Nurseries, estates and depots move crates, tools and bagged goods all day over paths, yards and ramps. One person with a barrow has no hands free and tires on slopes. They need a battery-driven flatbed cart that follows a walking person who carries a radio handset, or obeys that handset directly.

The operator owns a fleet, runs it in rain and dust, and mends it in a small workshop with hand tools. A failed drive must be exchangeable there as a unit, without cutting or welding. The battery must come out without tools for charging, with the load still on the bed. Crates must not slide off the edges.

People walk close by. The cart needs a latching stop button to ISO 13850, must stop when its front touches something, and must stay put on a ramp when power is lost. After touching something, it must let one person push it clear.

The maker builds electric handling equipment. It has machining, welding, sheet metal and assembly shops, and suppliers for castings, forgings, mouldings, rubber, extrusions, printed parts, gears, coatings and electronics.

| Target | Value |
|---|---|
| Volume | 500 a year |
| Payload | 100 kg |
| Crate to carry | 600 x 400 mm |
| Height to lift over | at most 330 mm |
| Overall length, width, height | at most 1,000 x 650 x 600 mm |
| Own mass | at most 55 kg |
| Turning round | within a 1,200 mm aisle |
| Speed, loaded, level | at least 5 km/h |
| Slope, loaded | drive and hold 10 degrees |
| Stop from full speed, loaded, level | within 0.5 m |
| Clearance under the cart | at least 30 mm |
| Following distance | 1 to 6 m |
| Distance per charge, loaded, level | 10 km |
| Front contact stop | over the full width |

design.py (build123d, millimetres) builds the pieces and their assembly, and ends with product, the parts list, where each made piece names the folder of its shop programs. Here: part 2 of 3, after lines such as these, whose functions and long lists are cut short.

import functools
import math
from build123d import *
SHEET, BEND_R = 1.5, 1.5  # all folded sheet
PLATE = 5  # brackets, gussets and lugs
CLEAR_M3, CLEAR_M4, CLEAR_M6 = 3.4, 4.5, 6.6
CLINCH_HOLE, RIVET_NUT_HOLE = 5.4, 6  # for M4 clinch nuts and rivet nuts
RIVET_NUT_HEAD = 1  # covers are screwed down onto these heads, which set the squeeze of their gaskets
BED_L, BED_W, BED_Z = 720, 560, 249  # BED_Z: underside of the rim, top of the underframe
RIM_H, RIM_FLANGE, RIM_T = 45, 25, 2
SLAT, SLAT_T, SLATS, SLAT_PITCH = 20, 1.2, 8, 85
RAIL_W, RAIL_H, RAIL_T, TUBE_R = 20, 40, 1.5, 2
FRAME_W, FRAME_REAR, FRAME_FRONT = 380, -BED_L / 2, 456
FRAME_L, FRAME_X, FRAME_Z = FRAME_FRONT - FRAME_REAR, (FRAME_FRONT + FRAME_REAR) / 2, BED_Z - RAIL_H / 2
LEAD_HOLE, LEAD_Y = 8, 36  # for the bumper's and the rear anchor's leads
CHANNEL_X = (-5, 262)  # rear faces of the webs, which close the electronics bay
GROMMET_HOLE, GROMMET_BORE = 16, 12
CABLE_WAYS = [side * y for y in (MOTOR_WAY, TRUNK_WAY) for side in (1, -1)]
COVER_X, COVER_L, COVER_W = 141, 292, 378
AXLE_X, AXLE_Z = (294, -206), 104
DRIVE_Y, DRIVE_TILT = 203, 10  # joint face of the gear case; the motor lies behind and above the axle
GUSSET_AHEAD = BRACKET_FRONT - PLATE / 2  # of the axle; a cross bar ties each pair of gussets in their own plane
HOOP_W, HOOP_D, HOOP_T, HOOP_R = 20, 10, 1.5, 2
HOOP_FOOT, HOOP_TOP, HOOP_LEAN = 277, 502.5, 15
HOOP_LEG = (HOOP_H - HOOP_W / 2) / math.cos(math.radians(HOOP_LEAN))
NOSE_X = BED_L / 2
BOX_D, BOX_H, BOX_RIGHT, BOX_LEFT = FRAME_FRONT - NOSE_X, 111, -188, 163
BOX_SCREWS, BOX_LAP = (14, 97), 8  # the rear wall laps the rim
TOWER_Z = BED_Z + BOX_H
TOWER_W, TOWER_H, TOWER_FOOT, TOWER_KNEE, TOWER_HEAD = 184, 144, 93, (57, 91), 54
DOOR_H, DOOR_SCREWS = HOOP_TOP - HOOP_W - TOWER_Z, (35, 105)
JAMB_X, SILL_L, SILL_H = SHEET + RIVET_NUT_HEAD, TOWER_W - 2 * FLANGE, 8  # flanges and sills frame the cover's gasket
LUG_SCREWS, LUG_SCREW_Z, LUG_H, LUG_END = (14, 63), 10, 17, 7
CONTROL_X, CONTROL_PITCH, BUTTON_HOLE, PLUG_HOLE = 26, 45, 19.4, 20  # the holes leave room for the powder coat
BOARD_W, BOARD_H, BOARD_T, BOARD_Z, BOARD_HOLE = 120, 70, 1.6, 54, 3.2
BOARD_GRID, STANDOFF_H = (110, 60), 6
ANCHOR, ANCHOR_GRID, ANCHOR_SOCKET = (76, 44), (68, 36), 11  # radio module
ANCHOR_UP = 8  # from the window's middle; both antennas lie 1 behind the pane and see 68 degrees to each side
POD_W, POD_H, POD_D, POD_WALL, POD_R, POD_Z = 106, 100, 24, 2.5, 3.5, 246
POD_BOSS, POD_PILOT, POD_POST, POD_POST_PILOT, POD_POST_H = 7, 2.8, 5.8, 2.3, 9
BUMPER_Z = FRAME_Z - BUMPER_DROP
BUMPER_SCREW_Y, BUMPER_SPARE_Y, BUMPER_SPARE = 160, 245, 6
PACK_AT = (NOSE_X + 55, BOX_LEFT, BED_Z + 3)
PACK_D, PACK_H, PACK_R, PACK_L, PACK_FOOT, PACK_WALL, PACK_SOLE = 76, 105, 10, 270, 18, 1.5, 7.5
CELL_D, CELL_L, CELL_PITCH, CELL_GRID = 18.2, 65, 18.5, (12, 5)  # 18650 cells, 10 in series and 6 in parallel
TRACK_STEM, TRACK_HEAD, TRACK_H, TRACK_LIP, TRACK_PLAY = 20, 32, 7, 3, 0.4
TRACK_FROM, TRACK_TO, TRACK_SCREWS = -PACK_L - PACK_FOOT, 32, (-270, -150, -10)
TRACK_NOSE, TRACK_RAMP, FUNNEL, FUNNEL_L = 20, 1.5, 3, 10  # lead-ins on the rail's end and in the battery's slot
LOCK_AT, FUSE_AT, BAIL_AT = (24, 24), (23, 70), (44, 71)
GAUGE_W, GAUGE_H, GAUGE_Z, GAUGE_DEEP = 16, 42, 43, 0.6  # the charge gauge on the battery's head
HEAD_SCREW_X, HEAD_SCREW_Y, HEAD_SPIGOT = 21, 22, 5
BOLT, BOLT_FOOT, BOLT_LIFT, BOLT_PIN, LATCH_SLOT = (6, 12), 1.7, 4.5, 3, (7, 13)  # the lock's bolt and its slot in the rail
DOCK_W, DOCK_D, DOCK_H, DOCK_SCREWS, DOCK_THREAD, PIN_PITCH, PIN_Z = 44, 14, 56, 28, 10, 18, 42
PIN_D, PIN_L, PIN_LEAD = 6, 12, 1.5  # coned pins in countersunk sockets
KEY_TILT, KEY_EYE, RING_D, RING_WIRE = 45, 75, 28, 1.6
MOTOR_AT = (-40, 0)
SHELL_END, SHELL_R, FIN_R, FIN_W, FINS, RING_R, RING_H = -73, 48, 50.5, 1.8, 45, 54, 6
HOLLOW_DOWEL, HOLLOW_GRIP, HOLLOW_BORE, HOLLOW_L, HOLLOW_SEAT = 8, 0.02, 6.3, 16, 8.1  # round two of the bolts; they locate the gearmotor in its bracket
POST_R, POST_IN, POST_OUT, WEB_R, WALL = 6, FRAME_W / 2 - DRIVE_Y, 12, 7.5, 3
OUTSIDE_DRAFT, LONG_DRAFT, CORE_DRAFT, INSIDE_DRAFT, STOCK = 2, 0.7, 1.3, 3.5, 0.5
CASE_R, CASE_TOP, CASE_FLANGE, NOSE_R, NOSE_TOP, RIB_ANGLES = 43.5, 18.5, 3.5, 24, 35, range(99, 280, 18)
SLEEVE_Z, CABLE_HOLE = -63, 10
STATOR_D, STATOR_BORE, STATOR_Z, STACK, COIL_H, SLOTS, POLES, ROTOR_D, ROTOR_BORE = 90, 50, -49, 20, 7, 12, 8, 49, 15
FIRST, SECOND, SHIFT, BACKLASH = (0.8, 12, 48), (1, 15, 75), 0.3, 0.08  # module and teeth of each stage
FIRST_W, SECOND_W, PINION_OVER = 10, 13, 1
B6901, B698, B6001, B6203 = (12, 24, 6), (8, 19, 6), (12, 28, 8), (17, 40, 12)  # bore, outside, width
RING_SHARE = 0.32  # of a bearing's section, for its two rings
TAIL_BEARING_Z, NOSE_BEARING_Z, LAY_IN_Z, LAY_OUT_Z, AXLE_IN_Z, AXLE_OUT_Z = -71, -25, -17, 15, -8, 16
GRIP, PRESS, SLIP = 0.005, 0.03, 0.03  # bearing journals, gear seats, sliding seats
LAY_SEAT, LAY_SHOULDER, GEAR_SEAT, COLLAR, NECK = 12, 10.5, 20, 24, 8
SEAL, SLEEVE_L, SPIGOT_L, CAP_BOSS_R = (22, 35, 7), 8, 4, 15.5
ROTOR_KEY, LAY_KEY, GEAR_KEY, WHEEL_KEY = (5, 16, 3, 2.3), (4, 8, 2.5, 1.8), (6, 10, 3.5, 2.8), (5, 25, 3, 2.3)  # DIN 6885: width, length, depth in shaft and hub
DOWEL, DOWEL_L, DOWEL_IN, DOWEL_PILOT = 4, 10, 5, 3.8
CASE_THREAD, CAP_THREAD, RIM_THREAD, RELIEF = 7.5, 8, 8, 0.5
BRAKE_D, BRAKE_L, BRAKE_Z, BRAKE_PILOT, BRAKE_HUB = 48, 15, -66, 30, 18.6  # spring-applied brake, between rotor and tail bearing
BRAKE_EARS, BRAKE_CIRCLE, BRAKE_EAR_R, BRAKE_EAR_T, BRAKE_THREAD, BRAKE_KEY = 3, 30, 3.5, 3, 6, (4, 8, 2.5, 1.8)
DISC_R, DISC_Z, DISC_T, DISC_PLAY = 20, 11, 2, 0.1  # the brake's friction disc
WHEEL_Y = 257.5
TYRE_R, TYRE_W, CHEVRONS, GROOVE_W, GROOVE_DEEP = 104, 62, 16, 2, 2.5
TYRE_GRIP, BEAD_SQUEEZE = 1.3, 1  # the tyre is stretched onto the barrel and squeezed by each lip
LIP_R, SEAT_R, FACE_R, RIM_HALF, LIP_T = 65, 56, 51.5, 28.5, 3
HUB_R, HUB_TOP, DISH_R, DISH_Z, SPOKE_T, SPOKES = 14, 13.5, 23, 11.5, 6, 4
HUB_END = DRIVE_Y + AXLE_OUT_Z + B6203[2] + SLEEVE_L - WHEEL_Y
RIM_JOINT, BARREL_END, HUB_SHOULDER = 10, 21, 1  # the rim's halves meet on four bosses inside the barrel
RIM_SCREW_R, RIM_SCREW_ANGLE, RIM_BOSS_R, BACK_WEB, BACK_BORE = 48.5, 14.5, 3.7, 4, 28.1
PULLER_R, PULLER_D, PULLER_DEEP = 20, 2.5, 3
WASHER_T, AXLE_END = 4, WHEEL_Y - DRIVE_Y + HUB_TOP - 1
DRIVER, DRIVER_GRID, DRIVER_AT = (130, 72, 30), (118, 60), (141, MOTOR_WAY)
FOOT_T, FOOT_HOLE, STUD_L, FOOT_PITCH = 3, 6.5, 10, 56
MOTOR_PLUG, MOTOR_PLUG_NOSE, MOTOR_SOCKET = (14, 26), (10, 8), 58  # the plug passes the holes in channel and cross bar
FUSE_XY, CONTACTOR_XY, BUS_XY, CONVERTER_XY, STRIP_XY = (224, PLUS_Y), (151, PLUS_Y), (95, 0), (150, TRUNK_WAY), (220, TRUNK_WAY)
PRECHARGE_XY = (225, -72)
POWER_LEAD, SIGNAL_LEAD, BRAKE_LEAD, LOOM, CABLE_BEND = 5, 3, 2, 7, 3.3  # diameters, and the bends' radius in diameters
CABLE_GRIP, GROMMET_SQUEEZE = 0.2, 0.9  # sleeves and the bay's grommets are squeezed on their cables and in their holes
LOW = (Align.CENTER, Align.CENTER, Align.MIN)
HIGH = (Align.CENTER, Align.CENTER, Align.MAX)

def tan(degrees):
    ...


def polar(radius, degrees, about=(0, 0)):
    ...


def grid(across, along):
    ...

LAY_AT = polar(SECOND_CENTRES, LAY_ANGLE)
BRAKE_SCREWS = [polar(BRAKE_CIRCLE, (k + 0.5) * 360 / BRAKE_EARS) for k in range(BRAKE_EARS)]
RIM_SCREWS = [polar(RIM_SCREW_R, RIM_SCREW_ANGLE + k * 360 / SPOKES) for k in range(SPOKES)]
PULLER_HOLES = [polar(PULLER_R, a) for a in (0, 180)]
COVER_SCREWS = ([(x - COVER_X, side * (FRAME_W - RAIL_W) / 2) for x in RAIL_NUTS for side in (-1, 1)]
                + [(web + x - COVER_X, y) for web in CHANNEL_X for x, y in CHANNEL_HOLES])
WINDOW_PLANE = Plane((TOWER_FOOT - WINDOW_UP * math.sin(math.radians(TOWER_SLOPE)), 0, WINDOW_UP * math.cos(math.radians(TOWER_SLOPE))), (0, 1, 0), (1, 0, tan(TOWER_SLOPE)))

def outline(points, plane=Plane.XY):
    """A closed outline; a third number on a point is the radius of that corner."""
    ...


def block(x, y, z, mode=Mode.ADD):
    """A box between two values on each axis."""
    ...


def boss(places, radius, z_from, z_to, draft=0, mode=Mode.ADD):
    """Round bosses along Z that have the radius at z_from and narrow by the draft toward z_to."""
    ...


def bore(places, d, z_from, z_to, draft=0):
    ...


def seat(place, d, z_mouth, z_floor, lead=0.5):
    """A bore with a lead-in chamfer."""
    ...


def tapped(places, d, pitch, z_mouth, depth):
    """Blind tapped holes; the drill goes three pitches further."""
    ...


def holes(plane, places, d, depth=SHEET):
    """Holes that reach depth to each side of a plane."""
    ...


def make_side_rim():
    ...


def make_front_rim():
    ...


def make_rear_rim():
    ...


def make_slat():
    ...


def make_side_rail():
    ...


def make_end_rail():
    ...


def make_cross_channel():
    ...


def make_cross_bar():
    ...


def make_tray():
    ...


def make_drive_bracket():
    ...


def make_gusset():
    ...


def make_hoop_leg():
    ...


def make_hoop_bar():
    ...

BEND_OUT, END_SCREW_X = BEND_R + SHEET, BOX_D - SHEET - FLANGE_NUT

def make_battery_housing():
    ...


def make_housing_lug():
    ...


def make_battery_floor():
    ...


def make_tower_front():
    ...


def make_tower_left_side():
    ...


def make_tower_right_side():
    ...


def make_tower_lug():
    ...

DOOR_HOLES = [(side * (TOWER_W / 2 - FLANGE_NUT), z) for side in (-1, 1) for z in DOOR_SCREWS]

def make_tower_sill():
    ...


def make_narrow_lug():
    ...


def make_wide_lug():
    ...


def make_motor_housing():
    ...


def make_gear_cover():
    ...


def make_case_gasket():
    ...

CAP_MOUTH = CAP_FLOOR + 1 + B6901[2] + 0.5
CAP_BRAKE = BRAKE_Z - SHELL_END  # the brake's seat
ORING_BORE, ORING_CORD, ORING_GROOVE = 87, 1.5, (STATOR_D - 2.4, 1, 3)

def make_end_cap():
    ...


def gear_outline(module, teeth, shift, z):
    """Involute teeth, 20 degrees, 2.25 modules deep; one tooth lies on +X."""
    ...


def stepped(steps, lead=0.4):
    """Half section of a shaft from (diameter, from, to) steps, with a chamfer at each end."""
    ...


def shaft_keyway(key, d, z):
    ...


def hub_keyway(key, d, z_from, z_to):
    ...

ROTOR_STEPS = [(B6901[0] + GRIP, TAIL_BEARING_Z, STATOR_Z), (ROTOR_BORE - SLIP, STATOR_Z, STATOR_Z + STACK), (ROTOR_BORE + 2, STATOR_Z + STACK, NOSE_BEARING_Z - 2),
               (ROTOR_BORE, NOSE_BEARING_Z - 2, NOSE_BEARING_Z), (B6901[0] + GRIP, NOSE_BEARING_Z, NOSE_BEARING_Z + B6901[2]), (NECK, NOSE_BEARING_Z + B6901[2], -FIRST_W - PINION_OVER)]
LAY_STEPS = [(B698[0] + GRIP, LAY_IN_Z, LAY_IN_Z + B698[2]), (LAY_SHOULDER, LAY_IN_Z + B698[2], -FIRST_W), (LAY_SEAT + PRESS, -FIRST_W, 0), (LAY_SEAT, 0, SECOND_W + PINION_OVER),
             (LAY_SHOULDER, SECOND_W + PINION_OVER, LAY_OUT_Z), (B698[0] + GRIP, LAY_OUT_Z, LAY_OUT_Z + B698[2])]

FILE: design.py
AXLE_STEPS = [(B6001[0] + GRIP, AXLE_IN_Z, 0), (B6001[0] + 4, 0, PINION_OVER), (GEAR_SEAT + PRESS, PINION_OVER, PINION_OVER + SECOND_W), (COLLAR, PINION_OVER + SECOND_W, AXLE_OUT_Z),
              (B6203[0] + GRIP, AXLE_OUT_Z, AXLE_OUT_Z + B6203[2]), (B6203[0] - SLIP, AXLE_OUT_Z + B6203[2], AXLE_END)]
ROTOR_KEY_Z, LAY_KEY_Z, GEAR_KEY_Z, WHEEL_KEY_Z, AXLE_THREAD = STATOR_Z + STACK / 2, -FIRST_W / 2, PINION_OVER + SECOND_W / 2, 52, 18
BRAKE_KEY_Z = STATOR_Z - BRAKE_KEY[1] / 2 - 2.5


def make_rotor_shaft():
    with BuildPart() as shaft:  # the neck lets the hob run out
        revolve(outline(stepped(ROTOR_STEPS)[:-3] + [(NECK / 2, ROTOR_STEPS[-1][2]), (0, ROTOR_STEPS[-1][2])], Plane.XZ), Axis.Z)
        extrude(gear_outline(*FIRST[:2], SHIFT, -FIRST_W - PINION_OVER), FIRST_W + PINION_OVER, dir=(0, 0, 1))
        shaft_keyway(ROTOR_KEY, ROTOR_BORE, ROTOR_KEY_Z)
        shaft_keyway(BRAKE_KEY, B6901[0], BRAKE_KEY_Z)
    return shaft.part


def make_countershaft():
    with BuildPart() as shaft:
        revolve(outline(stepped(LAY_STEPS), Plane.XZ), Axis.Z)
        extrude(gear_outline(*SECOND[:2], SHIFT, 0), SECOND_W + PINION_OVER, dir=(0, 0, 1))
        shaft_keyway(LAY_KEY, LAY_SEAT, LAY_KEY_Z)
    return shaft.part


def make_axle():
    with BuildPart() as axle:
        revolve(outline(stepped(AXLE_STEPS), Plane.XZ), Axis.Z)
        shaft_keyway(GEAR_KEY, GEAR_SEAT, GEAR_KEY_Z)
        shaft_keyway(WHEEL_KEY, B6203[0], WHEEL_KEY_Z)
        tapped([(0, 0)], 8, 1.25, AXLE_END, -AXLE_THREAD)
    return axle.part


def gear_wheel(stage, width, d, key):
    extrude(gear_outline(stage[0], stage[2], -SHIFT, 0), width, dir=(0, 0, 1))
    seat((0, 0), d, width, 0)
    hub_keyway(key, d, 0, width)


def make_stage_gear():
    with BuildPart() as gear:
        gear_wheel(FIRST, FIRST_W, LAY_SEAT, LAY_KEY)
    return gear.part


def make_axle_gear():
    with BuildPart() as gear:
        gear_wheel(SECOND, SECOND_W, GEAR_SEAT, GEAR_KEY)
    return gear.part


def make_seal_sleeve():
    with BuildPart() as sleeve:
        boss([(0, 0)], SEAL[0] / 2, 0, SLEEVE_L)
        chamfer(sleeve.edges().group_by(Axis.Z)[0], 0.5)
        bore([(0, 0)], B6203[0], 0, SLEEVE_L)
    return sleeve.part


# Wheel

SEAT_DRAFT = 1
SEAT_TOP = SEAT_R + (RIM_HALF - LIP_T + BARREL_END) * tan(SEAT_DRAFT)
BARREL_R = SEAT_R - 3
RIM_FACE = [(0, HUB_TOP), (HUB_R + 1, HUB_TOP), (HUB_R + 1.5, DISH_Z), (DISH_R, DISH_Z), (FACE_R, RIM_HALF - 0.5), (FACE_R + 2, RIM_HALF), (LIP_R - 1, RIM_HALF)]


def spoke_window():
    with BuildSketch(Plane.XY.offset(RIM_HALF + 1)) as window:
        with BuildLine():
            toe, heel = polar(FACE_R - 1.5, -73), polar(FACE_R - 1.5, 4)
            ThreePointArc(toe, polar(FACE_R - 1.5, -35), heel)
            ThreePointArc(heel, (40, 10), (23, 9))
            ThreePointArc((23, 9), (25, -20), toe)
        make_face()
        fillet(window.vertices().sort_by(Axis.X)[1], 9)
        fillet([window.vertices().sort_by_distance((*p, 0))[0] for p in (toe, heel)], 1.5)
    return window.sketch


@functools.cache
def wheel_rim_casting():
    with BuildPart() as casting:
        under = [(SEAT_R, RIM_HALF - SPOKE_T - 1), (FACE_R - 2.5, RIM_HALF - SPOKE_T - 1), (DISH_R + 1, DISH_Z - SPOKE_T - 1), (0, DISH_Z - SPOKE_T - 1)]
        revolve(outline(RIM_FACE + [(LIP_R, RIM_HALF - 1), (LIP_R - 0.1, RIM_HALF - LIP_T), (SEAT_R + 0.3, RIM_HALF - LIP_T, 0.8)] + under, Plane.XZ), Axis.Z)
        with BuildPart(mode=Mode.PRIVATE) as window:
            extrude(spoke_window(), -RIM_HALF, taper=-2.5)
        with PolarLocations(0, SPOKES):
            add(window.part, mode=Mode.SUBTRACT)
        boss([(0, 0)], HUB_R + 1.3, DISH_Z - 1, HUB_END - STOCK, 1.5)
        boss(RIM_SCREWS, RIM_BOSS_R, RIM_JOINT - STOCK, RIM_HALF - SPOKE_T, -OUTSIDE_DRAFT)
        bore([(0, 0)], B6203[0] - 0.6, HUB_TOP, HUB_END + WALL, 1.7)
    return casting.part


def make_wheel_rim():
    with BuildPart() as rim:
        add(wheel_rim_casting())
        revolve(outline([(HUB_R, HUB_SHOULDER), (DISH_R, HUB_SHOULDER), (DISH_R, HUB_END - 1), (0, HUB_END - 1), (0, HUB_END), (HUB_R - 0.5, HUB_END), (HUB_R, HUB_END + 0.5)], Plane.XZ), Axis.Z, mode=Mode.SUBTRACT)
        bore(RIM_SCREWS, 2 * RIM_BOSS_R + 2, RIM_JOINT, RIM_JOINT - 1)  # the bosses are faced
        seat((0, 0), B6203[0], HUB_END, HUB_TOP)
        hub_keyway(WHEEL_KEY, B6203[0], HUB_END, HUB_TOP)
        tapped(RIM_SCREWS, 4, 0.7, RIM_JOINT, RIM_THREAD)
        bore(PULLER_HOLES, PULLER_D, DISH_Z, DISH_Z - PULLER_DEEP)
        bore(PULLER_HOLES, PULLER_D, DISH_Z - PULLER_DEEP, DISH_Z - PULLER_DEEP - 0.7, 59)
    return rim.part


@functools.cache
def rim_back_casting():
    with BuildPart() as casting:
        revolve(outline([(HUB_R - 0.6, 0), (BARREL_R, 0, 1), (BARREL_R + 0.9, BARREL_END), (SEAT_R, BARREL_END), (SEAT_TOP, LIP_T - RIM_HALF, 0.8), (LIP_R - 0.1, LIP_T - RIM_HALF), (LIP_R, -RIM_HALF),
                         (BARREL_R + 1.3, -RIM_HALF, 2), (BARREL_R + 0.3, -BACK_WEB, 1), (HUB_R - 0.3, -BACK_WEB)], Plane.XZ), Axis.Z)
        with BuildSketch(Plane.XY.offset(RIM_JOINT)):
            with PolarLocations(RIM_SCREW_R + 1.5, SPOKES, RIM_SCREW_ANGLE):
                SlotCenterToCenter(3, 2 * RIM_BOSS_R)
        extrude(amount=-RIM_JOINT - 1, taper=-2.5)
    return casting.part


def make_rim_back():
    with BuildPart() as back:
        add(rim_back_casting())
        seat((0, 0), BACK_BORE, 0, -BACK_WEB)
        bore(RIM_SCREWS, CLEAR_M4, RIM_JOINT, -BACK_WEB)
    return back.part


def tyre_section(sunk):
    """The tyre's section, or that of what lies under its grooves."""
    half, bead = TYRE_W / 2 - sunk, RIM_HALF - LIP_T + BEAD_SQUEEZE
    shoulder, wall = (TYRE_R - 6.5 - sunk, half - 8), (TYRE_R - 22, half)
    flank = [(TYRE_R - 24, half), (TYRE_R - 24.6, half - 0.9), (TYRE_R - 25.6, half - 0.9), (TYRE_R - 26, half - 0.3), (LIP_R + 3, RIM_HALF + 0.5 - sunk), (LIP_R + 0.3, RIM_HALF - 1 - sunk), (LIP_R + 0.3, bead - sunk), (SEAT_TOP + 1, bead - sunk), (SEAT_R - TYRE_GRIP, bead - sunk - 1)]
    with BuildSketch(Plane.XZ) as section:
        with BuildLine():
            crown = ThreePointArc((shoulder[0], -shoulder[1]), (TYRE_R - sunk, 0), shoulder)
            for side, end in ((1, 1), (-1, 0)):
                TangentArc(crown @ end, (wall[0], side * wall[1]), tangent=(crown % end) * side)
                Polyline(*[(r, side * z) for r, z in (wall, *flank)])
            Line(flank[-1], (flank[-1][0], -flank[-1][1]))
        make_face()
    return section.sketch


def make_tyre():
    with BuildPart() as tyre:
        revolve(tyre_section(0), Axis.Z)
        with BuildPart(mode=Mode.PRIVATE) as groove:
            edge, wide = TYRE_W / 2 + 3, GROOVE_W / 2 + 0.1
            outer = [(-14.5 - wide, edge), (-12 - wide, 22), (0, -2.5, 3.2), (12 + wide, 22), (14.5 + wide, edge)]
            inner = [(14.5 - wide, edge), (12 - wide, 22.6), (0, 2, 1.3), (wide - 12, 22.6), (wide - 14.5, edge)]
            extrude(outline(outer + inner, Plane.YZ.offset(TYRE_R - 19)), 21, dir=(1, 0, 0))
            revolve(tyre_section(GROOVE_DEEP).rotate(Axis.Z, -30), Axis.Z, 60, mode=Mode.SUBTRACT)
        add([groove.part.rotate(Axis.X, 180 * (k % 2)).rotate(Axis.Z, (k + 0.5) * 180 / CHEVRONS, transform=True) for k in range(2 * CHEVRONS)], mode=Mode.SUBTRACT)
    return tyre.part


# Standard and bought parts

def ring(inner, outer, z_from, z_to):
    boss([(0, 0)], outer / 2, z_from, z_to)
    bore([(0, 0)], inner, z_from, z_to)


def hexagon(flats, z_from, z_to, mode=Mode.ADD):
    with BuildSketch(Plane.XY.offset(z_from)) as section:
        RegularPolygon(flats / 2, 6, major_radius=False)
    extrude(section.sketch, z_to - z_from, mode=mode)


def turned(points, mode=Mode.ADD):
    revolve(outline(points, Plane.XZ), Axis.Z, mode=mode)


def shank(d, length):
    return [(d / 2, 0), (d / 2, 0.12 * d - length), (0.38 * d, -length), (0, -length)]


def chamfered_hexagon(flats, height):
    corner, edge = flats / math.sqrt(3), flats * 0.06
    hexagon(flats, 0, height)
    turned([(0, 0), (flats / 2, 0), (corner + 0.1, edge), (corner + 0.1, height - edge), (flats / 2, height), (0, height)], Mode.INTERSECT)


def make_pan_screw(d, length):
    head, tall = {2.9: (5.5, 2.4), 3: (5.6, 2.4), 3.5: (6.6, 2.9), 4: (8, 3.1)}[d]
    with BuildPart() as screw:
        turned([(0, tall), (head / 2, tall, 0.55 * tall), (head / 2, 0), *shank(d, length)])
        for wide, long in ((0.22 * d, d), (d, 0.22 * d)):
            block((-wide / 2, wide / 2), (-long / 2, long / 2), (0.4 * tall, tall), Mode.SUBTRACT)
    return screw.part


def make_cap_screw(d, length):
    with BuildPart() as screw:
        turned([(0, d), (0.75 * d + 0.2, d), (0.75 * d + 0.5, 0.9 * d), (0.75 * d + 0.5, 0), *shank(d, length)])
        hexagon(0.75 * d, 0.45 * d, d, Mode.SUBTRACT)
    return screw.part


def make_button_screw(length):
    with BuildPart() as screw:
        turned([(0, 2.2), (1.6, 2.2), (3.4, 0.9), (3.8, 0.3), (3.8, 0), *shank(4, length)])
        hexagon(2.5, 0.9, 2.2, Mode.SUBTRACT)
    return screw.part


def make_hex_bolt(d, length, washer=None):
    with BuildPart() as bolt:
        chamfered_hexagon(*{6: (10, 4), 8: (13, 5.3)}[d])
        turned([(0, 0), *shank(d, length)])
        if washer:  # captive
            boss([(0, 0)], washer[0] / 2, 0, -washer[1])
    return bolt.part


def make_flange_nut():
    with BuildPart() as nut:  # without the teeth under its flange
        chamfered_hexagon(7, 4.6)
        turned([(0, 0), (5, 0), (5, 0.8), (3.5, 1.5), (0, 1.5)])
        bore([(0, 0)], 4, 0, 4.6)
    return nut.part


def make_lock_nut():
    d, flats, body, tall = 6, 10, 5.2, 7
    with BuildPart() as nut:
        chamfered_hexagon(flats, body)
        boss([(0, 0)], 0.47 * flats, body, tall, 18)
        bore([(0, 0)], d, 0, tall)
    return nut.part


def make_ring(inner, outer, z_from, z_to):
    with BuildPart() as piece:
        ring(inner, outer, z_from, z_to)
    return piece.part


def make_clinch_nut():
    with BuildPart() as nut:
        ring(4, 7.9, 0, 2)
        ring(4, CLINCH_HOLE, -0.9, 0)
    return nut.part


def make_rivet_nut():
    with BuildPart() as nut:
        turned([(2.35, RIVET_NUT_HEAD), (4.5, RIVET_NUT_HEAD), (4.5, 0), (RIVET_NUT_HOLE / 2, 0), (RIVET_NUT_HOLE / 2, -9.6), (2.6, -10), (2, -10), (2, -5.5), (2.35, -5.5)])
    return nut.part


def make_weld_stud():
    with BuildPart() as stud:
        turned([(0, 0), (2.75, 0), (2.75, 1), (2, 1), (2, STUD_L - 0.4), (1.6, STUD_L), (0, STUD_L)])
    return stud.part


def make_standoff():
    with BuildPart() as standoff:
        turned([(0, 0), (3.25, 0), (3.25, 0.8), (2.5, 0.8), (2.5, STANDOFF_H), (1.5, STANDOFF_H), (1.5, 0.8), (0, 0.8)])
    return standoff.part


def make_dowel():
    with BuildPart() as dowel:
        turned(stepped([(DOWEL, 0, DOWEL_L)]))
    return dowel.part


def make_hollow_dowel():
    with BuildPart() as dowel:
        turned(stepped([(HOLLOW_DOWEL + HOLLOW_GRIP, -HOLLOW_L, 0)]))
        bore([(0, 0)], HOLLOW_BORE, -HOLLOW_L, 0)
    return dowel.part


def make_key(key):
    with BuildPart() as piece:
        with BuildSketch():
            SlotOverall(key[1], key[0])
        extrude(amount=key[0])
    return piece.part


def grommet_section(hole, panel, inner, edge=None):
    lip = 0.625 * hole
    return [(inner / 2, 2, edge), (lip, 2, 0.8), (lip, 0), (hole / 2, 0), (hole / 2, -panel), (hole / 2 + 1, -panel), (hole / 2 + 1, -panel - 0.6), (hole / 2 - 0.5, -panel - 2), (inner / 2, -panel - 2, edge)]


def make_grommet(hole, inner, panel):
    with BuildPart() as grommet:
        turned(grommet_section(hole, panel, inner, 0.4))
    return grommet.part


def make_gripping_grommet(*cables):
    with BuildPart() as grommet:  # slit so that a cable goes in with its plug on, which is left undrawn
        turned(grommet_section(GROMMET_HOLE + 2 * GROMMET_SQUEEZE, SHEET, 0))
        for d, *place in cables:
            bore([place], d - CABLE_GRIP, 2, -SHEET - 2)
    return grommet.part


def make_lead_bush(length):
    with BuildPart() as bush:
        turned([(2, 2), (5.5, 2, 0.8), (5.5, 0), (LEAD_HOLE / 2 + 0.1, 0), (LEAD_HOLE / 2 + 0.1, 0.5 - length), (LEAD_HOLE / 2 - 0.4, -length), (2, -length)])
    return bush.part


def make_inner_ring(d, outside, width):
    return make_ring(d, d + RING_SHARE * (outside - d), 0, width)


def make_outer_ring(d, outside, width):
    with BuildPart() as outer:
        ring(outside - RING_SHARE * (outside - d), outside, 0, width)
        ring(d + RING_SHARE * (outside - d) + 0.1, outside, 0.3, width - 0.3)  # balls, cage and seals as one ring
    return outer.part


def make_lip_seal():
    r, h, w = SEAL[0] / 2, (SEAL[1] - SEAL[0]) / 2, SEAL[2]
    case = [(0.93, 0), (1, 0.1), (1, 0.9), (0.93, 1), (0.76, 1), (0.72, 0.95), (0.72, 0.28)]
    lip = [(0.3, 0.28), (0.25, 0.42), (0.3, 0.56), (0.36, 0.88), (0.23, 0.95), (0, 0.72), (0.205, 0.28), (0.22, 0)]
    with BuildPart() as seal:
        turned([(r + a * h, b * w) for a, b in case] + [(r + a * w, b * w) for a, b in lip])
    return seal.part


def make_o_ring():
    with BuildPart() as seal:
        Torus((ORING_BORE + ORING_CORD) / 2, ORING_CORD / 2)
    return seal.part


def make_cable_sleeve():
    with BuildPart() as sleeve:
        inner, neck = (LOOM - CABLE_GRIP) / 2, CABLE_HOLE / 2 + CABLE_GRIP
        turned([(inner, 4), (5.5, 4, 0.8), (7, 0.8), (7, 0), (neck, 0), (neck, -3.4), (6, -3.8), (4.5, -5), (inner, -5)])
    return sleeve.part


SLOT_OUT, TOOTH_W, SHOE, LEAD_OUT = STATOR_D / 2 - 5, 7, 2.5, 36


def make_stator():
    with BuildPart() as stator:
        with BuildSketch():
            Circle(STATOR_D / 2)
            Circle(SLOT_OUT, mode=Mode.SUBTRACT)
            Circle(STATOR_BORE / 2 + SHOE)
            with PolarLocations((SLOT_OUT + STATOR_BORE / 2) / 2 + 1, SLOTS):
                Rectangle(SLOT_OUT - STATOR_BORE / 2, TOOTH_W)
            with PolarLocations(STATOR_BORE / 2 + 1, SLOTS, 180 / SLOTS):
                Rectangle(2 * SHOE, 2, mode=Mode.SUBTRACT)
            Circle(STATOR_BORE / 2, mode=Mode.SUBTRACT)
        extrude(amount=STACK)
    return stator.part


def make_windings():
    inner, outer, coil = STATOR_BORE / 2 + SHOE + 0.5, SLOT_OUT - 1, 3.5
    with BuildPart() as windings:
        with BuildPart(mode=Mode.PRIVATE) as one:
            with BuildSketch(Plane.YZ.offset(inner)):
                with Locations((0, STACK / 2)):
                    RectangleRounded(TOOTH_W + 2 * coil, STACK + 2 * COIL_H - 1, 5)
                    Rectangle(TOOTH_W, STACK, mode=Mode.SUBTRACT)
            extrude(amount=outer - inner)
        with PolarLocations(0, SLOTS):
            add(one.part)
        ring(2 * outer - 8, 2 * outer - 2, -COIL_H, 1 - COIL_H)  # the links from coil to coil
        block((LEAD_OUT - 8, LEAD_OUT), (-6, 6), (SLEEVE_Z - STATOR_Z - 4, 1 - COIL_H))  # the cable's terminals
    return windings.part


def make_hall_board():
    with BuildPart() as board:
        ring(STATOR_BORE + 1, 2 * SLOT_OUT - 4, -COIL_H - BOARD_T, -COIL_H)
        block((-12, STATOR_D), (-STATOR_D, STATOR_D), (-2 * COIL_H, 0), Mode.SUBTRACT)
        with PolarLocations(STATOR_BORE / 2 + 1.3, 3, 150, 90):
            with Locations((0, 0, -COIL_H)):
                Box(1.5, 4, COIL_H - 0.5, align=LOW)
    return board.part


def make_rotor():
    with BuildPart() as rotor:
        ring(ROTOR_BORE, ROTOR_D, 0, STACK)
        with PolarLocations(ROTOR_D / 2, POLES):
            Box(6, 1.5, STACK, align=LOW, mode=Mode.SUBTRACT)  # between the magnets
        hub_keyway(ROTOR_KEY, ROTOR_BORE, 0, STACK)
    return rotor.part


def make_brake_body():
    outside, way = BRAKE_D / 2, BRAKE_HUB / 2 + 0.2
    low, high, rim = DISC_Z - DISC_PLAY, DISC_Z + DISC_T + DISC_PLAY, DISC_R + 0.3
    with BuildPart() as body:  # magnet, springs, armature and flange as one, with the brake open
        with BuildSketch():
            with PolarLocations((BRAKE_CIRCLE + outside) / 2, BRAKE_EARS, 180 / BRAKE_EARS):
                SlotCenterToCenter(BRAKE_CIRCLE - outside, 2 * BRAKE_EAR_R)
        extrude(amount=BRAKE_EAR_T)
        turned([(way, 0), (outside, 0), (outside, BRAKE_L), (way, BRAKE_L), (way, high), (rim, high), (rim, low), (way, low)])
        seat((0, 0), BRAKE_PILOT, 0, CAP_MOUTH - CAP_BRAKE + RELIEF, 0.3)
        bore(BRAKE_SCREWS, CLEAR_M3, 0, BRAKE_EAR_T)
    return body.part


def make_brake_disc():
    hub, back, front = BRAKE_HUB / 2, TAIL_BEARING_Z + B6901[2] - BRAKE_Z, STATOR_Z - BRAKE_Z
    with BuildPart() as disc:  # its hub also backs the tail bearing's inner ring
        turned([(0, back), (hub - 1.5, back), (hub, back + 1.5), (hub, DISC_Z), (DISC_R, DISC_Z), (DISC_R, DISC_Z + DISC_T), (hub, DISC_Z + DISC_T), (hub, front), (0, front)])
        seat((0, 0), B6901[0] + SLIP, front, back)
        hub_keyway(BRAKE_KEY, B6901[0], back + 3, front)
    return disc.part


def make_stop_body():
    with BuildPart() as body:
        turned([(7, 9), (10.2, 9), (11, 8), (11, 3), (12, 2), (12, 0), (9.5, 0), (9.5, -14), (8.5, -14), (8.5, -30), (0, -30), (0, 0), (7, 0)])
        with Locations(*[(x, y, -30) for x, y in grid(8, 8)]):
            Box(0.5, 2.8, 6, align=HIGH)
    return body.part


def make_stop_head():
    with BuildPart() as head:
        turned([(0, 21.5), (6, 21.5), (11, 21.2), (16.5, 19.5, 1.5), (16.5, 16, 1), (12.5, 14), (12.5, 11), (11.3, 11), (11.3, 13), (6.9, 13), (6.9, 4.2), (0, 4.2)])
    return head.part


def make_button_body():
    with BuildPart() as body:
        turned([(7.35, 1.7), (8.4, 1.7), (8.4, 2), (10.2, 2), (11, 1.2), (11, 0), (9.5, 0), (9.5, -16), (8.5, -16), (8.5, -30), (0, -30), (0, -3), (7.35, -3)])
        with Locations((0, 0, -30), *[(*polar(4.75, a), -30) for a in range(0, 360, 90)]):
            Box(0.5, 2.8, 7, align=HIGH)
    return body.part


def make_button():
    with BuildPart() as button:
        turned([(0, 2.3), (4.8, 2.3), (4.8, 2.1), (5.6, 2.1), (5.6, 2.3), (7.25, 2.3, 0.3), (7.25, -0.5), (0, -0.5)])
    return button.part


def make_panel_nut():
    with BuildPart() as nut:
        hexagon(22, -SHEET - 3, -SHEET)
        bore([(0, 0)], 19, -SHEET - 3, -SHEET)
    return nut.part


def make_blanking_plug():
    with BuildPart() as plug:
        neck = PLUG_HOLE / 2 + 0.4  # squeezed in its hole
        turned([(0, 1.6), (3, 1.6), (7, 1.3), (12, 0.6), (12, 0), (neck, 0), (neck, -SHEET), (neck + 0.5, -SHEET), (neck + 0.5, -SHEET - 0.6), (neck - 1, -4.5), (neck - 2.4, -4.5), (neck - 2.4, 0), (0, 0)])
    return plug.part


def make_anchor():
    with BuildPart() as anchor:
        Box(*ANCHOR, BOARD_T, align=LOW)
        bore(grid(*ANCHOR_GRID), BOARD_HOLE, 0, BOARD_T)
        with Locations((-11, 0, BOARD_T), (11, 0, BOARD_T)):
            Box(15, 15, 3, align=LOW)  # two antennas, half a wave apart
        block((-10, 10), (-16, 0), (-3, 0))
        block((-6, 6), (ANCHOR_SOCKET - 3, ANCHOR_SOCKET + 3), (-5, 0))  # keyed socket
    return anchor.part


def make_motor_plug():
    (d, length), (nose, reach) = MOTOR_PLUG, MOTOR_PLUG_NOSE
    with BuildPart() as plug:
        turned([(0, -reach), (nose / 2 - 0.5, -reach), (nose / 2, 0.5 - reach), (nose / 2, 0), (d / 2, 0), (d / 2, length - 10), (LOOM / 2 + 1, length), (0, length)])
        block((nose / 2 - 1, nose), (-nose, nose), (-reach, 0), Mode.SUBTRACT)  # the flat keys it
    return plug.part


def make_driver():
    length, width, height = DRIVER
    with BuildPart() as driver:
        Box(length, width, FOOT_T, align=LOW)
        Box(length - 28, width, height - 6, align=LOW)
        with Locations((0, 0, height - 6)):
            with GridLocations(0, 7.5, 1, 10):
                Box(length - 28, 2, 6, align=LOW)
        with Locations(*[Plane((side * MOTOR_SOCKET, 0, RAIL_H / 2), (0, 0, -1), (side, 0, 0)) for side in (-1, 1)]):  # a keyed motor socket at each end
            Cylinder(MOTOR_PLUG[0] / 2 + 1, MOTOR_PLUG_NOSE[1] + 3, align=HIGH)
            add(make_motor_plug(), mode=Mode.SUBTRACT)
        block((-46, 46), (width / 2, width / 2 + 6), (8, 22))  # supply and bus sockets
        bore(grid(*DRIVER_GRID), FOOT_HOLE, 0, FOOT_T)
    return driver.part


def footed(length, width, height):
    """A potted unit with a fixing ear at each end."""
    Box(FOOT_PITCH + 12, 14, FOOT_T, align=LOW)
    Box(length, width, height, align=LOW)
    bore([(side * FOOT_PITCH / 2, 0) for side in (-1, 1)], FOOT_HOLE, 0, FOOT_T)


def make_fuse():
    with BuildPart() as fuse:
        footed(40, 22, 18)
        boss([(-14, 0), (14, 0)], 2.5, 18, 25)
    return fuse.part


def make_contactor():
    with BuildPart() as contactor:
        footed(38, 34, 24)
        with Locations((-12, 0, 24), (12, 0, 24)):
            Box(1.2, 9.5, 9, align=LOW)
        block((-6, 6), (-22, -17), (8, 16))  # coil socket
    return contactor.part


def make_precharge_relay():
    with BuildPart() as relay:
        footed(30, 20, 16)
    return relay.part


def make_bus_block():
    with BuildPart() as bus:
        footed(40, 40, 16)
        boss(grid(24, 22), 2.5, 16, 25)
    return bus.part


def make_converter():
    with BuildPart() as converter:
        footed(42, 40, 18)
        with Locations((0, 0, 18)):
            with GridLocations(0, 6, 1, 7):
                Box(42, 2, 4, align=LOW)
    return converter.part


def make_terminal_strip():
    with BuildPart() as strip:
        footed(42, 36, 26)
        with Locations((0, 0, 26)):
            with GridLocations(6.5, 18, 6, 2):
                Cylinder(2, 5, align=HIGH, mode=Mode.SUBTRACT)
    return strip.part


# Battery, its rail and its contact block

TRACK_TOP, LATCH_Y = BED_Z + SHEET + TRACK_H - PACK_AT[2], LOCK_AT[0] - BOLT_LIFT / 2

def track_section(play, plane, headroom=0):
    floor, lip, top = TRACK_TOP - TRACK_H, TRACK_TOP - TRACK_LIP - play / 2, TRACK_TOP + headroom
    half = [(TRACK_STEM / 2 + play, floor - play), (TRACK_STEM / 2 + play, lip), (TRACK_HEAD / 2 + play, lip), (TRACK_HEAD / 2 + play, top)]
    return outline(half + [(-x, z) for x, z in half[::-1]], plane)


def latch_slot(size, z_from, z_to, mode=Mode.SUBTRACT):
    with BuildSketch(Plane.XY.offset(z_from)) as slot:
        with Locations((0, LATCH_Y)):
            RectangleRounded(*size, 2)
    extrude(slot.sketch, z_to - z_from, mode=mode)


NOSE_FLANKS = [((side * TRACK_HEAD / 2, TRACK_TO - TRACK_NOSE), (side * TRACK_STEM / 2, TRACK_TO)) for side in (-1, 1)]


def make_battery_rail():
    with BuildPart() as rail:
        extrude(track_section(0, Plane.XZ.offset(-TRACK_TO)), TRACK_TO - TRACK_FROM)
        chamfer(rail.edges().filter_by(Axis.X).group_by(Axis.Y)[-1].sort_by(Axis.Z)[-1], TRACK_RAMP)
        for root, tip in NOSE_FLANKS:
            extrude(outline([root, tip, (root[0], tip[1])], Plane.XY.offset(TRACK_TOP)), -TRACK_LIP, mode=Mode.SUBTRACT)
        bore([(0, y) for y in TRACK_SCREWS], 4, -TRACK_H, TRACK_H)  # M4
        latch_slot(LATCH_SLOT, -TRACK_H, TRACK_H)
    return rail.part


def pack_section(y, inset=0, sole=0):
    with BuildSketch(Plane.XZ.offset(-y)) as section:
        with Locations((0, (PACK_H + sole - inset) / 2)):
            RectangleRounded(PACK_D - 2 * inset, PACK_H - sole - inset, PACK_R - inset)
    return section.sketch


def track_slot():
    extrude(track_section(TRACK_PLAY, Plane.XZ), 2 * PACK_L, both=True, mode=Mode.SUBTRACT)


def make_battery_case():
    with BuildPart() as case:
        extrude(pack_section(0), PACK_L)
        extrude(pack_section(0, PACK_WALL, PACK_SOLE - 1), PACK_L, mode=Mode.SUBTRACT)
        track_slot()
    return case.part


def make_battery_foot():
    with BuildPart() as foot:
        extrude(pack_section(-PACK_L), PACK_FOOT)
        chamfer(foot.edges().group_by(Axis.Y)[0], TRACK_RAMP)
        track_slot()
        loft([track_section(TRACK_PLAY + FUNNEL, Plane.XZ.offset(-TRACK_FROM), FUNNEL / 2), track_section(TRACK_PLAY, Plane.XZ.offset(-TRACK_FROM - FUNNEL_L))], ruled=True, mode=Mode.SUBTRACT)
        with Locations(Plane.XZ.offset(-TRACK_FROM)):
            with Locations(*[(side * PIN_PITCH / 2, PIN_Z) for side in (-1, 1)]):
                CounterSinkHole(PIN_D / 2, PIN_D / 2 + PIN_LEAD, PIN_L + 1, 90)
    return foot.part


CELLS_Y, CELLS_Z = -PACK_L + CELL_GRID[0] * CELL_PITCH / 2 + 2, PACK_SOLE + 1.5 + CELL_GRID[1] * CELL_PITCH / 2


def make_cells():
    with BuildPart() as cells:
        with BuildSketch(Plane.YZ):
            with Locations((CELLS_Y, CELLS_Z)):
                with GridLocations(CELL_PITCH, CELL_PITCH, *CELL_GRID):
                    Circle(CELL_D / 2)
        extrude(amount=CELL_L / 2, both=True)
        for side in (-1, 1):  # nickel strips and holders
            block((side * (CELL_L / 2 - 1), side * (PACK_D / 2 - PACK_WALL)), (-PACK_L, 2 * CELLS_Y + PACK_L), (PACK_SOLE + PACK_R - 2, PACK_H - PACK_R))
    return cells.part


def make_protection_board():
    with BuildPart() as board:
        y = 2 * CELLS_Y + PACK_L
        block((1 - PACK_D / 2 + PACK_WALL, PACK_D / 2 - PACK_WALL - 1), (y, y + BOARD_T), (20, 90))
        block((-26, 26), (y + BOARD_T, y + 8), (45, 85))
    return board.part


BAIL_W, BAIL_R, BAIL_BAR = 10, 7, 9


def head_profile(sunk=0):
    with BuildSketch(Plane.YZ) as profile:
        with BuildLine():
            face = ThreePointArc((35 - sunk, PACK_H), (53 - sunk, 58), (58 - sunk, BAIL_BAR + 2))
            Polyline(face @ 1, (45, BAIL_BAR + 2), (44, 0), (0, 0), (0, PACK_H), face @ 0)
        make_face()
    return profile.sketch


def cross_recess(size, deep):
    for wide, long in ((0.22 * size, size), (size, 0.22 * size)):
        Box(wide, long, 2 * deep, mode=Mode.SUBTRACT)


def make_battery_head():
    front, across = PACK_D / 2, Plane((0, 0, 0), (-1, 0, 0), (0, 1, 0))
    with BuildPart() as head:
        extrude(head_profile(), front, both=True)
        extrude(pack_section(0), -70, mode=Mode.INTERSECT)
        fillet([edge for edge in head.faces().filter_by(GeomType.CYLINDER).sort_by(SortBy.AREA)[-1].edges() if edge.center().Z > BAIL_BAR + 3], 1.5)
        with BuildPart(mode=Mode.SUBTRACT):  # the gauge's panel, with its button and four lamps
            with BuildSketch(across):
                with Locations((0, GAUGE_Z)):
                    RectangleRounded(GAUGE_W, GAUGE_H, 1)
                with Locations((0, GAUGE_Z + GAUGE_H / 2 - 7)):
                    Circle(3.5, mode=Mode.SUBTRACT)
                with Locations((0, GAUGE_Z - 3)):
                    with GridLocations(0, 5, 1, 4):
                        Circle(1.2, mode=Mode.SUBTRACT)
            extrude(amount=70)
            extrude(head_profile(GAUGE_DEEP), front, both=True, mode=Mode.SUBTRACT)
        extrude(outline([(55, 11.5), (59.2, 11.5), (59.2, 13), (55, 19)], Plane.YZ), front - BAIL_W - 3, both=True)  # ridge over the handle
        for side in (-1, 1):  # the handle folds into these
            extrude(outline([(36, 78, 6), (70, 81), (70, -1), (43, -1), (43, 36)], Plane.YZ.offset(side * front)), -side * (BAIL_W + 0.5), mode=Mode.SUBTRACT)
        with Locations(*[across.location * Pos(side * HEAD_SCREW_X, PACK_H - 3.6) for side in (-1, 1)]):  # screws on their bosses, in channels
            with Locations((0, 2.6)):
                Cylinder(5.5, 60, align=LOW, mode=Mode.SUBTRACT)
            Cylinder(3.5, HEAD_SCREW_Y, align=LOW)
            Cylinder(2.6, HEAD_SCREW_Y + 2, align=LOW)
            with Locations((0, 0, HEAD_SCREW_Y + 2)):
                cross_recess(3, 1.2)
        holes(Plane.XZ, [(0, PACK_H + 14)], 34, 60)
        extrude(pack_section(0, -0.6), -3)  # collar
        extrude(pack_section(0, PACK_WALL, PACK_SOLE - 1), HEAD_SPIGOT)  # into the case
        block((-22, 22), (-HEAD_SPIGOT, 34), (PACK_SOLE, PACK_H - 12), Mode.SUBTRACT)
        block((-7, 7), (LATCH_Y - 10, 34), (PACK_SOLE, 14))  # guides the bolt
        track_slot()
        latch_slot([size + 0.2 for size in BOLT], 0, 14)
        with Locations(Plane.YZ.offset(front)):
            with Locations(LOCK_AT):
                Cone(16, 14, 3, align=LOW)
                Cylinder(9.5, 2 * (front - 22), mode=Mode.SUBTRACT)
            with Locations(FUSE_AT):
                Cylinder(10, 6, mode=Mode.SUBTRACT)
                Cylinder(7.5, 6.2)
                with Locations((0, 0, 3.1)):  # the fuse cap's grip
                    with PolarLocations(4.6, 8):
                        Box(4.4, 1.4, 2, mode=Mode.SUBTRACT)
        with Locations(Plane.YZ.offset(-front)):
            with Locations((26, 26)):
                Cylinder(12, 4)  # the charging socket's cap
            with Locations((16, 56)):
                Cylinder(8, 3)
        holes(Plane.YZ, [BAIL_AT], 5, front)
    return head.part


def make_bail():
    front = PACK_D / 2
    with BuildPart() as bail:
        with BuildSketch(Plane.YZ):
            with BuildLine():
                back = ThreePointArc((BAIL_AT[0] + BAIL_R - 1, BAIL_AT[1] + 3), (60, 36), (60, 3))
                Polyline(back @ 1, (57, -1), (47, -1), (46, 38), (BAIL_AT[0] - BAIL_R + 1.5, BAIL_AT[1] - 2), back @ 0)
            make_face()
            with Locations(BAIL_AT):
                Circle(BAIL_R - 0.8)
        extrude(amount=front, both=True)
        extrude(pack_section(0, -0.5, -1), -70, mode=Mode.INTERSECT)
        block((BAIL_W - front, front - BAIL_W), (0, 70), (BAIL_BAR - 1, PACK_H), Mode.SUBTRACT)
        holes(Plane.XZ, [(x, BAIL_BAR + 5) for x in (-17, 0, 17)], 18, 70)  # finger hollows
        holes(Plane.YZ, [BAIL_AT], 5.2, front)
    return bail.part


def make_bail_pin():
    with BuildPart() as pin:
        turned(stepped([(9, -PACK_D / 2 - 1, -PACK_D / 2), (5, -PACK_D / 2, PACK_D / 2), (9, PACK_D / 2, PACK_D / 2 + 1)]))
        with Locations(*[(0, 0, side * (PACK_D / 2 + 1)) for side in (-1, 1)]):
            cross_recess(4, 1.5)
    return pin.part


LOCK_FACE, LOCK_BACK = PACK_D / 2 + 3, BOLT[0] / 2 + 2


def make_lock_barrel():
    with BuildPart() as barrel:  # its Z points forward, out of the battery
        turned([(6.1, LOCK_FACE + 1.5), (10.5, LOCK_FACE + 1.5), (11.5, LOCK_FACE), (9.5, LOCK_FACE), (9.5, LOCK_BACK), (6.1, LOCK_BACK)])
    return barrel.part


def make_lock_plug():
    with BuildPart() as plug:
        turned([(0, LOCK_FACE + 2.5), (7.5, LOCK_FACE + 2.5), (7.5, LOCK_FACE + 1.6), (6, LOCK_FACE + 1.6), (6, LOCK_BACK - 0.1), (7.5, LOCK_BACK - 0.1), (7.5, LOCK_BACK - 1.7), (0, LOCK_BACK - 1.7)])
        boss([(0, -BOLT_LIFT)], BOLT_PIN / 2, LOCK_BACK - 1, -BOLT[0] / 2)  # a quarter turn lifts the bolt
        with Locations(Location((0, 0, LOCK_FACE + 3), (0, 0, KEY_TILT))):
            Box(7, 2, 25, align=HIGH, mode=Mode.SUBTRACT)
    return plug.part


def make_lock_bolt():
    with BuildPart() as bolt:
        latch_slot(BOLT, BOLT_FOOT, LOCK_AT[1], Mode.ADD)
        with BuildSketch(Plane.YZ):
            with Locations((LATCH_Y, LOCK_AT[1] - BOLT_LIFT)):
                SlotCenterToCenter(BOLT_LIFT, BOLT_PIN + 0.1)
        extrude(amount=BOLT[0], both=True, mode=Mode.SUBTRACT)
    return bolt.part


def make_door_key():
    """Along Z, with its eye at the origin."""
    reach = KEY_EYE - LOCK_FACE + 22
    with BuildPart() as key:
        extrude(outline([(-11.5, 6, 5), (11.5, 6, 5), (9, -22, 4), (-9, -22, 4)], Plane.XZ), 2.2, both=True)
        cuts = [(3.5 - 1.3 * (k % 2), -reach + 3 + 3 * k) for k in range(6)]
        extrude(outline([(3.5, -21), (-3.5, -21), *[(-x, z) for x, z in [(3.5, 21 - reach), *cuts[::-1]]], (0, -reach), *cuts, (3.5, 21 - reach)], Plane.XZ), 1, both=True)
        with BuildSketch(Plane.XZ):
            SlotOverall(12, 6)
        extrude(amount=3, both=True, mode=Mode.SUBTRACT)
    return key.part


def make_key_ring():
    with BuildPart() as piece:
        Torus((RING_D - RING_WIRE) / 2, RING_WIRE / 2)
    return piece.part


def make_contact_block():
    with BuildPart() as dock:
        Box(DOCK_W, DOCK_D, DOCK_H, align=LOW)
        with Locations(Plane.XZ.offset(-DOCK_D / 2)):
            with Locations(*[(side * PIN_PITCH / 2, PIN_Z + PACK_AT[2] - BED_Z - SHEET) for side in (-1, 1)]):
                Cylinder(PIN_D / 2, PIN_L, align=HIGH)
        chamfer(dock.edges().group_by(Axis.Y)[-1], PIN_LEAD)
        bore([(side * DOCK_SCREWS / 2, 0) for side in (-1, 1)], 4, 0, DOCK_THREAD)
    return dock.part


# Where things stand

def frame_of(origin, x, z):
    return Plane(origin, x, z).location


def facing(origin, z):
    return Plane(origin, z_dir=z).location


def meshing(driven_at, driven_turn, driven_teeth, pinion_at, pinion_teeth):
    """The turn that puts a pinion's tooth into a gap of its wheel."""
    line = math.degrees(math.atan2(pinion_at[1] - driven_at[1], pinion_at[0] - driven_at[0]))
    return line + 180 - (0.5 - (line - driven_turn) * driven_teeth / 360 % 1) * 360 / pinion_teeth


UP, DOWN, FORE, AFT, LEFT, RIGHT = (0, 0, 1), (0, 0, -1), (1, 0, 0), (-1, 0, 0), (0, 1, 0), (0, -1, 0)
FLIP = Rot(180, 0, 0)
CORNERS = [("front left", AXLE_X[0], 1), ("front right", AXLE_X[0], -1), ("rear right", AXLE_X[1], -1), ("rear left", AXLE_X[1], 1)]
WHEEL_TEETH_ON = (1, 4, 14, 1)
DRIVES = [frame_of((x, side * DRIVE_Y, AXLE_Z), (1, 0, -tan(DRIVE_TILT)), (0, side, 0)) for _, x, side in CORNERS]
MOTORS = [drive * Pos(*MOTOR_AT) for drive in DRIVES]
AXLES = [drive * Rot(0, 0, n * 360 / SECOND[2]) for drive, n in zip(DRIVES, WHEEL_TEETH_ON)]
WHEELS = [axle * Pos(0, 0, WHEEL_Y - DRIVE_Y) for axle in AXLES]
LAY_TURN = meshing((0, 0), 0, SECOND[2], LAY_AT, SECOND[1])
LAYS = [drive * Location(LAY_AT, LAY_TURN) for drive in DRIVES]
ROTORS = [drive * Location(MOTOR_AT, meshing(LAY_AT, LAY_TURN, FIRST[2], MOTOR_AT, FIRST[1])) for drive in DRIVES]
BEARINGS = {"6901": (B6901, [(ROTORS, TAIL_BEARING_Z), (ROTORS, NOSE_BEARING_Z)]), "698": (B698, [(LAYS, LAY_IN_Z), (LAYS, LAY_OUT_Z)]),
            "6001": (B6001, [(AXLES, AXLE_IN_Z)]), "6203": (B6203, [(AXLES, AXLE_OUT_Z)])}
BOX = Pos(NOSE_X, 0, BED_Z)
TOWER = Pos(NOSE_X, 0, TOWER_Z)
DOOR = frame_of((NOSE_X, 0, TOWER_Z), LEFT, FORE)
BOARD = DOOR * Pos(0, BOARD_Z, SHEET + STANDOFF_H)
POD_PLATE = frame_of((FRAME_REAR, 0, POD_Z), RIGHT, AFT)
POD = POD_PLATE * Pos(0, 0, SHEET)
REAR_ANCHOR = POD * Pos(0, 0, POD_D - POD_WALL - POD_POST_H - BOARD_T)
BEHIND_WINDOW = TOWER * WINDOW_PLANE.location * Pos(0, 0, -SHEET)
FRONT_ANCHOR = BEHIND_WINDOW * Pos(0, ANCHOR_UP, -STANDOFF_H - BOARD_T)
BUMPER = frame_of((FRAME_FRONT + PLATE, 0, BUMPER_Z), FORE, RIGHT)
PACK = Pos(*PACK_AT)
LOCK = PACK * frame_of((0, *LOCK_AT), LEFT, FORE)
KEY_RING = LOCK * Pos(*polar((RING_WIRE - RING_D) / 2, KEY_TILT), KEY_EYE)
COVER_Z = BED_Z - RAIL_H - RIVET_NUT_HEAD - SHEET
DRIVER_XY = [(DRIVER_AT[0], side * DRIVER_AT[1]) for side in (1, -1)]
MOTOR_PLUGS = [frame_of((DRIVER_AT[0] + math.copysign(MOTOR_SOCKET, x), side * DRIVER_AT[1], FRAME_Z), UP, FORE if x > 0 else AFT) for _, x, side in CORNERS]
FOOTED_XY = (FUSE_XY, CONTACTOR_XY, BUS_XY, CONVERTER_XY, STRIP_XY, PRECHARGE_XY)
STUDS = [(x + u, y + v) for x, y in DRIVER_XY for u, v in grid(*DRIVER_GRID)] + [(x + side * FOOT_PITCH / 2, y) for x, y in FOOTED_XY for side in (-1, 1)]
BAR_X = [x + GUSSET_AHEAD for x in AXLE_X]
BAR_WAYS = [(BAR_X[0], y) for y in CABLE_WAYS[2:]] + [(BAR_X[1], y) for y in CABLE_WAYS[:3]]


def bearing_places(name):
    return [shaft * Pos(0, 0, z) for shafts, z in BEARINGS[name][1] for shaft in shafts]


def key_place(key, d, z):
    return frame_of((d / 2 - key[2], 0, z), UP, FORE)


def control(y, lift=0):
    return TOWER * Pos(CONTROL_X, y, TOWER_H + lift)


def cable_way(x, y):
    return frame_of((x, y, FRAME_Z), RIGHT, AFT)


def hung(xy):
    return Pos(*xy, BED_Z) * FLIP


def hoop_leg_place(side):
    lean = math.radians(HOOP_LEAN)
    middle = (NOSE_X + HOOP_D / 2, side * (HOOP_FOOT - HOOP_W / 2 / math.cos(lean) - HOOP_LEG / 2 * math.sin(lean)), BED_Z + HOOP_LEG / 2 * math.cos(lean))
    return frame_of(middle, (0, -side * math.sin(lean), math.cos(lean)), (side, 0, 0))


def each(piece, places):
    return [place * piece for place in places]


if __name__ == "__main__":
    side_rim, side_rail, end_rail, wide_lug = make_side_rim(), make_side_rail(), make_end_rail(), make_wide_lug()
    clinch_nut, rivet_nut, standoff, door_key = make_clinch_nut(), make_rivet_nut(), make_standoff(), make_door_key()
    lug_y = TOWER_W / 2 - SHEET
    assembly = Compound(children=[
        *each(side_rail, [Pos(FRAME_X, (RAIL_W - FRAME_W) / 2, FRAME_Z), Pos(FRAME_X, (FRAME_W - RAIL_W) / 2, FRAME_Z) * FLIP]),  # Side rail
        *each(end_rail, [Location((FRAME_FRONT - RAIL_W / 2, 0, FRAME_Z), 90) * Rot(0, 180, 0), Location((FRAME_REAR + RAIL_W / 2, 0, FRAME_Z), -90)]),  # End rail
        *each(make_cross_channel(), [Pos(x, 0, FRAME_Z) for x in CHANNEL_X]),  # Cross channel
        *each(make_cross_bar(), [cable_way(x, 0) for x in BAR_X]),  # Cross bar
        *each(make_drive_bracket(), [frame_of((x, side * (FRAME_W - PLATE) / 2, AXLE_Z), FORE, RIGHT) for _, x, side in CORNERS]),  # Drive bracket
        *each(make_gusset(), [frame_of((x + GUSSET_AHEAD, side * (FRAME_W / 2 - PLATE), BED_Z - RAIL_H), (0, -side, 0), (-side, 0, 0)) for _, x, side in CORNERS]),  # Gusset
        Pos(0, 0, BED_Z) * make_tray(),  # Tray-1
        *each(make_weld_stud(), [hung(xy) for xy in STUDS]),  # Weld stud
        *each(side_rim, [Pos(0, -BED_W / 2, BED_Z), Location((0, BED_W / 2, BED_Z), 180)]),  # Side rim
        Location((BED_L / 2, 0, BED_Z), 90) * make_front_rim(),  # Front rim-1
        Location((-BED_L / 2, 0, BED_Z), -90) * make_rear_rim(),  # Rear rim-1
        *each(make_slat(), [Location(((k - (SLATS - 1) / 2) * SLAT_PITCH, 0, BED_Z + RIM_T + SLAT / 2), 90) for k in range(SLATS)]),  # Slat
        *each(make_hoop_leg(), [hoop_leg_place(side) for side in (1, -1)]),  # Hoop leg
        frame_of((NOSE_X + HOOP_D / 2, 0, HOOP_TOP - HOOP_W / 2), RIGHT, FORE) * make_hoop_bar(),  # Hoop bar-1
        BOX * make_battery_floor(),  # Battery floor-1
        BOX * make_battery_housing(),  # Battery housing-1
        BOX * Pos(BOX_D - SHEET, BOX_RIGHT, 0) * make_housing_lug(),  # Housing lug-1
        TOWER * Pos(0, lug_y, 0) * make_tower_lug(),  # Tower lug-1
        TOWER * Pos(0, TOWER_W / 2, 0) * make_tower_left_side(),  # Tower left side-1
        TOWER * Pos(0, -TOWER_W / 2, 0) * make_tower_right_side(),  # Tower right side-1
        TOWER * make_tower_front(),  # Tower front-1
        *each(make_tower_sill(), [DOOR * Pos(0, z, JAMB_X) for z in (SILL_H / 2, DOOR_H - SILL_H / 2)]),  # Tower sill
        frame_of((FRAME_FRONT, -BUMPER_SCREW_Y, BUMPER_Z), LEFT, FORE) * make_narrow_lug(),  # Narrow lug-1
        *each(wide_lug, [frame_of((FRAME_FRONT, BUMPER_SCREW_Y, BUMPER_Z), LEFT, FORE), frame_of((FRAME_FRONT, 0, BUMPER_Z), LEFT, FORE)]),  # Wide lug
        *each(clinch_nut, [BOX * facing((END_SCREW_X, BOX_RIGHT + SHEET, z), LEFT) for z in BOX_SCREWS]),  # Clinch nut
        *each(clinch_nut, [TOWER * facing((x, lug_y - SHEET, LUG_SCREW_Z), RIGHT) for x in LUG_SCREWS]),  # Clinch nut
        *each(rivet_nut, [Pos(COVER_X + x, y, BED_Z - RAIL_H) * FLIP for x, y in COVER_SCREWS]),  # Rivet nut
        *each(rivet_nut, [DOOR * Pos(y, z, JAMB_X) * FLIP for y, z in DOOR_HOLES]),  # Rivet nut

        *each(make_motor_housing(), DRIVES),  # Motor housing
        *each(make_gear_cover(), DRIVES),  # Gear cover
        *each(make_case_gasket(), DRIVES),  # Case gasket
        *each(make_end_cap(), [motor * Pos(0, 0, SHELL_END) for motor in MOTORS]),  # End cap
        *each(make_o_ring(), [motor * Pos(0, 0, SHELL_END + sum(ORING_GROOVE[1:]) / 2) for motor in MOTORS]),  # O-ring
        *each(make_ring(17, B6901[1] - 0.4, 0, 1), [motor * Pos(0, 0, TAIL_BEARING_Z - 1) for motor in MOTORS]),  # Wave washer
        *each(make_cable_sleeve(), [motor * facing((SHELL_R + 0.2, 0, SLEEVE_Z), FORE) for motor in MOTORS]),  # Cable sleeve
        *each(make_stator(), [motor * Pos(0, 0, STATOR_Z) for motor in MOTORS]),  # Stator
        *each(make_windings(), [motor * Pos(0, 0, STATOR_Z) for motor in MOTORS]),  # Windings
        *each(make_hall_board(), [motor * Pos(0, 0, STATOR_Z) for motor in MOTORS]),  # Hall board
        *each(make_rotor(), [rotor * Pos(0, 0, STATOR_Z) for rotor in ROTORS]),  # Rotor
        *each(make_rotor_shaft(), ROTORS),  # Rotor shaft
        *each(make_key(ROTOR_KEY), [rotor * key_place(ROTOR_KEY, ROTOR_BORE, ROTOR_KEY_Z) for rotor in ROTORS]),  # Rotor key
        *each(make_brake_body(), [motor * Pos(0, 0, BRAKE_Z) for motor in MOTORS]),  # Brake body
        *each(make_brake_disc(), [rotor * Pos(0, 0, BRAKE_Z) for rotor in ROTORS]),  # Brake disc
        *each(make_key(BRAKE_KEY), [rotor * key_place(BRAKE_KEY, B6901[0], BRAKE_KEY_Z) for rotor in ROTORS]),  # Brake key
        *each(make_pan_screw(3, 8), [motor * Pos(*p, BRAKE_Z + BRAKE_EAR_T) for motor in MOTORS for p in BRAKE_SCREWS]),  # Brake screw
        *each(make_countershaft(), LAYS),  # Countershaft
        *each(make_stage_gear(), [lay * Pos(0, 0, -FIRST_W) for lay in LAYS]),  # Stage gear
        *each(make_key(LAY_KEY), [lay * key_place(LAY_KEY, LAY_SEAT, LAY_KEY_Z) for lay in LAYS]),  # Stage key
        *each(make_axle(), AXLES),  # Axle
        *each(make_axle_gear(), [axle * Pos(0, 0, PINION_OVER) for axle in AXLES]),  # Axle gear
        *each(make_key(GEAR_KEY), [axle * key_place(GEAR_KEY, GEAR_SEAT, GEAR_KEY_Z) for axle in AXLES]),  # Gear key
        *each(make_outer_ring(*B6901), bearing_places("6901")),  # Rotor bearing outer
        *each(make_inner_ring(*B6901), bearing_places("6901")),  # Rotor bearing inner
        *each(make_outer_ring(*B698), bearing_places("698")),  # Countershaft bearing outer
        *each(make_inner_ring(*B698), bearing_places("698")),  # Countershaft bearing inner
        *each(make_outer_ring(*B6001), bearing_places("6001")),  # Axle tail bearing outer
        *each(make_inner_ring(*B6001), bearing_places("6001")),  # Axle tail bearing inner
        *each(make_outer_ring(*B6203), bearing_places("6203")),  # Axle main bearing outer
        *each(make_inner_ring(*B6203), bearing_places("6203")),  # Axle main bearing inner
        *each(make_lip_seal(), [drive * Pos(0, 0, NOSE_TOP + 0.3) * FLIP for drive in DRIVES]),  # Lip seal
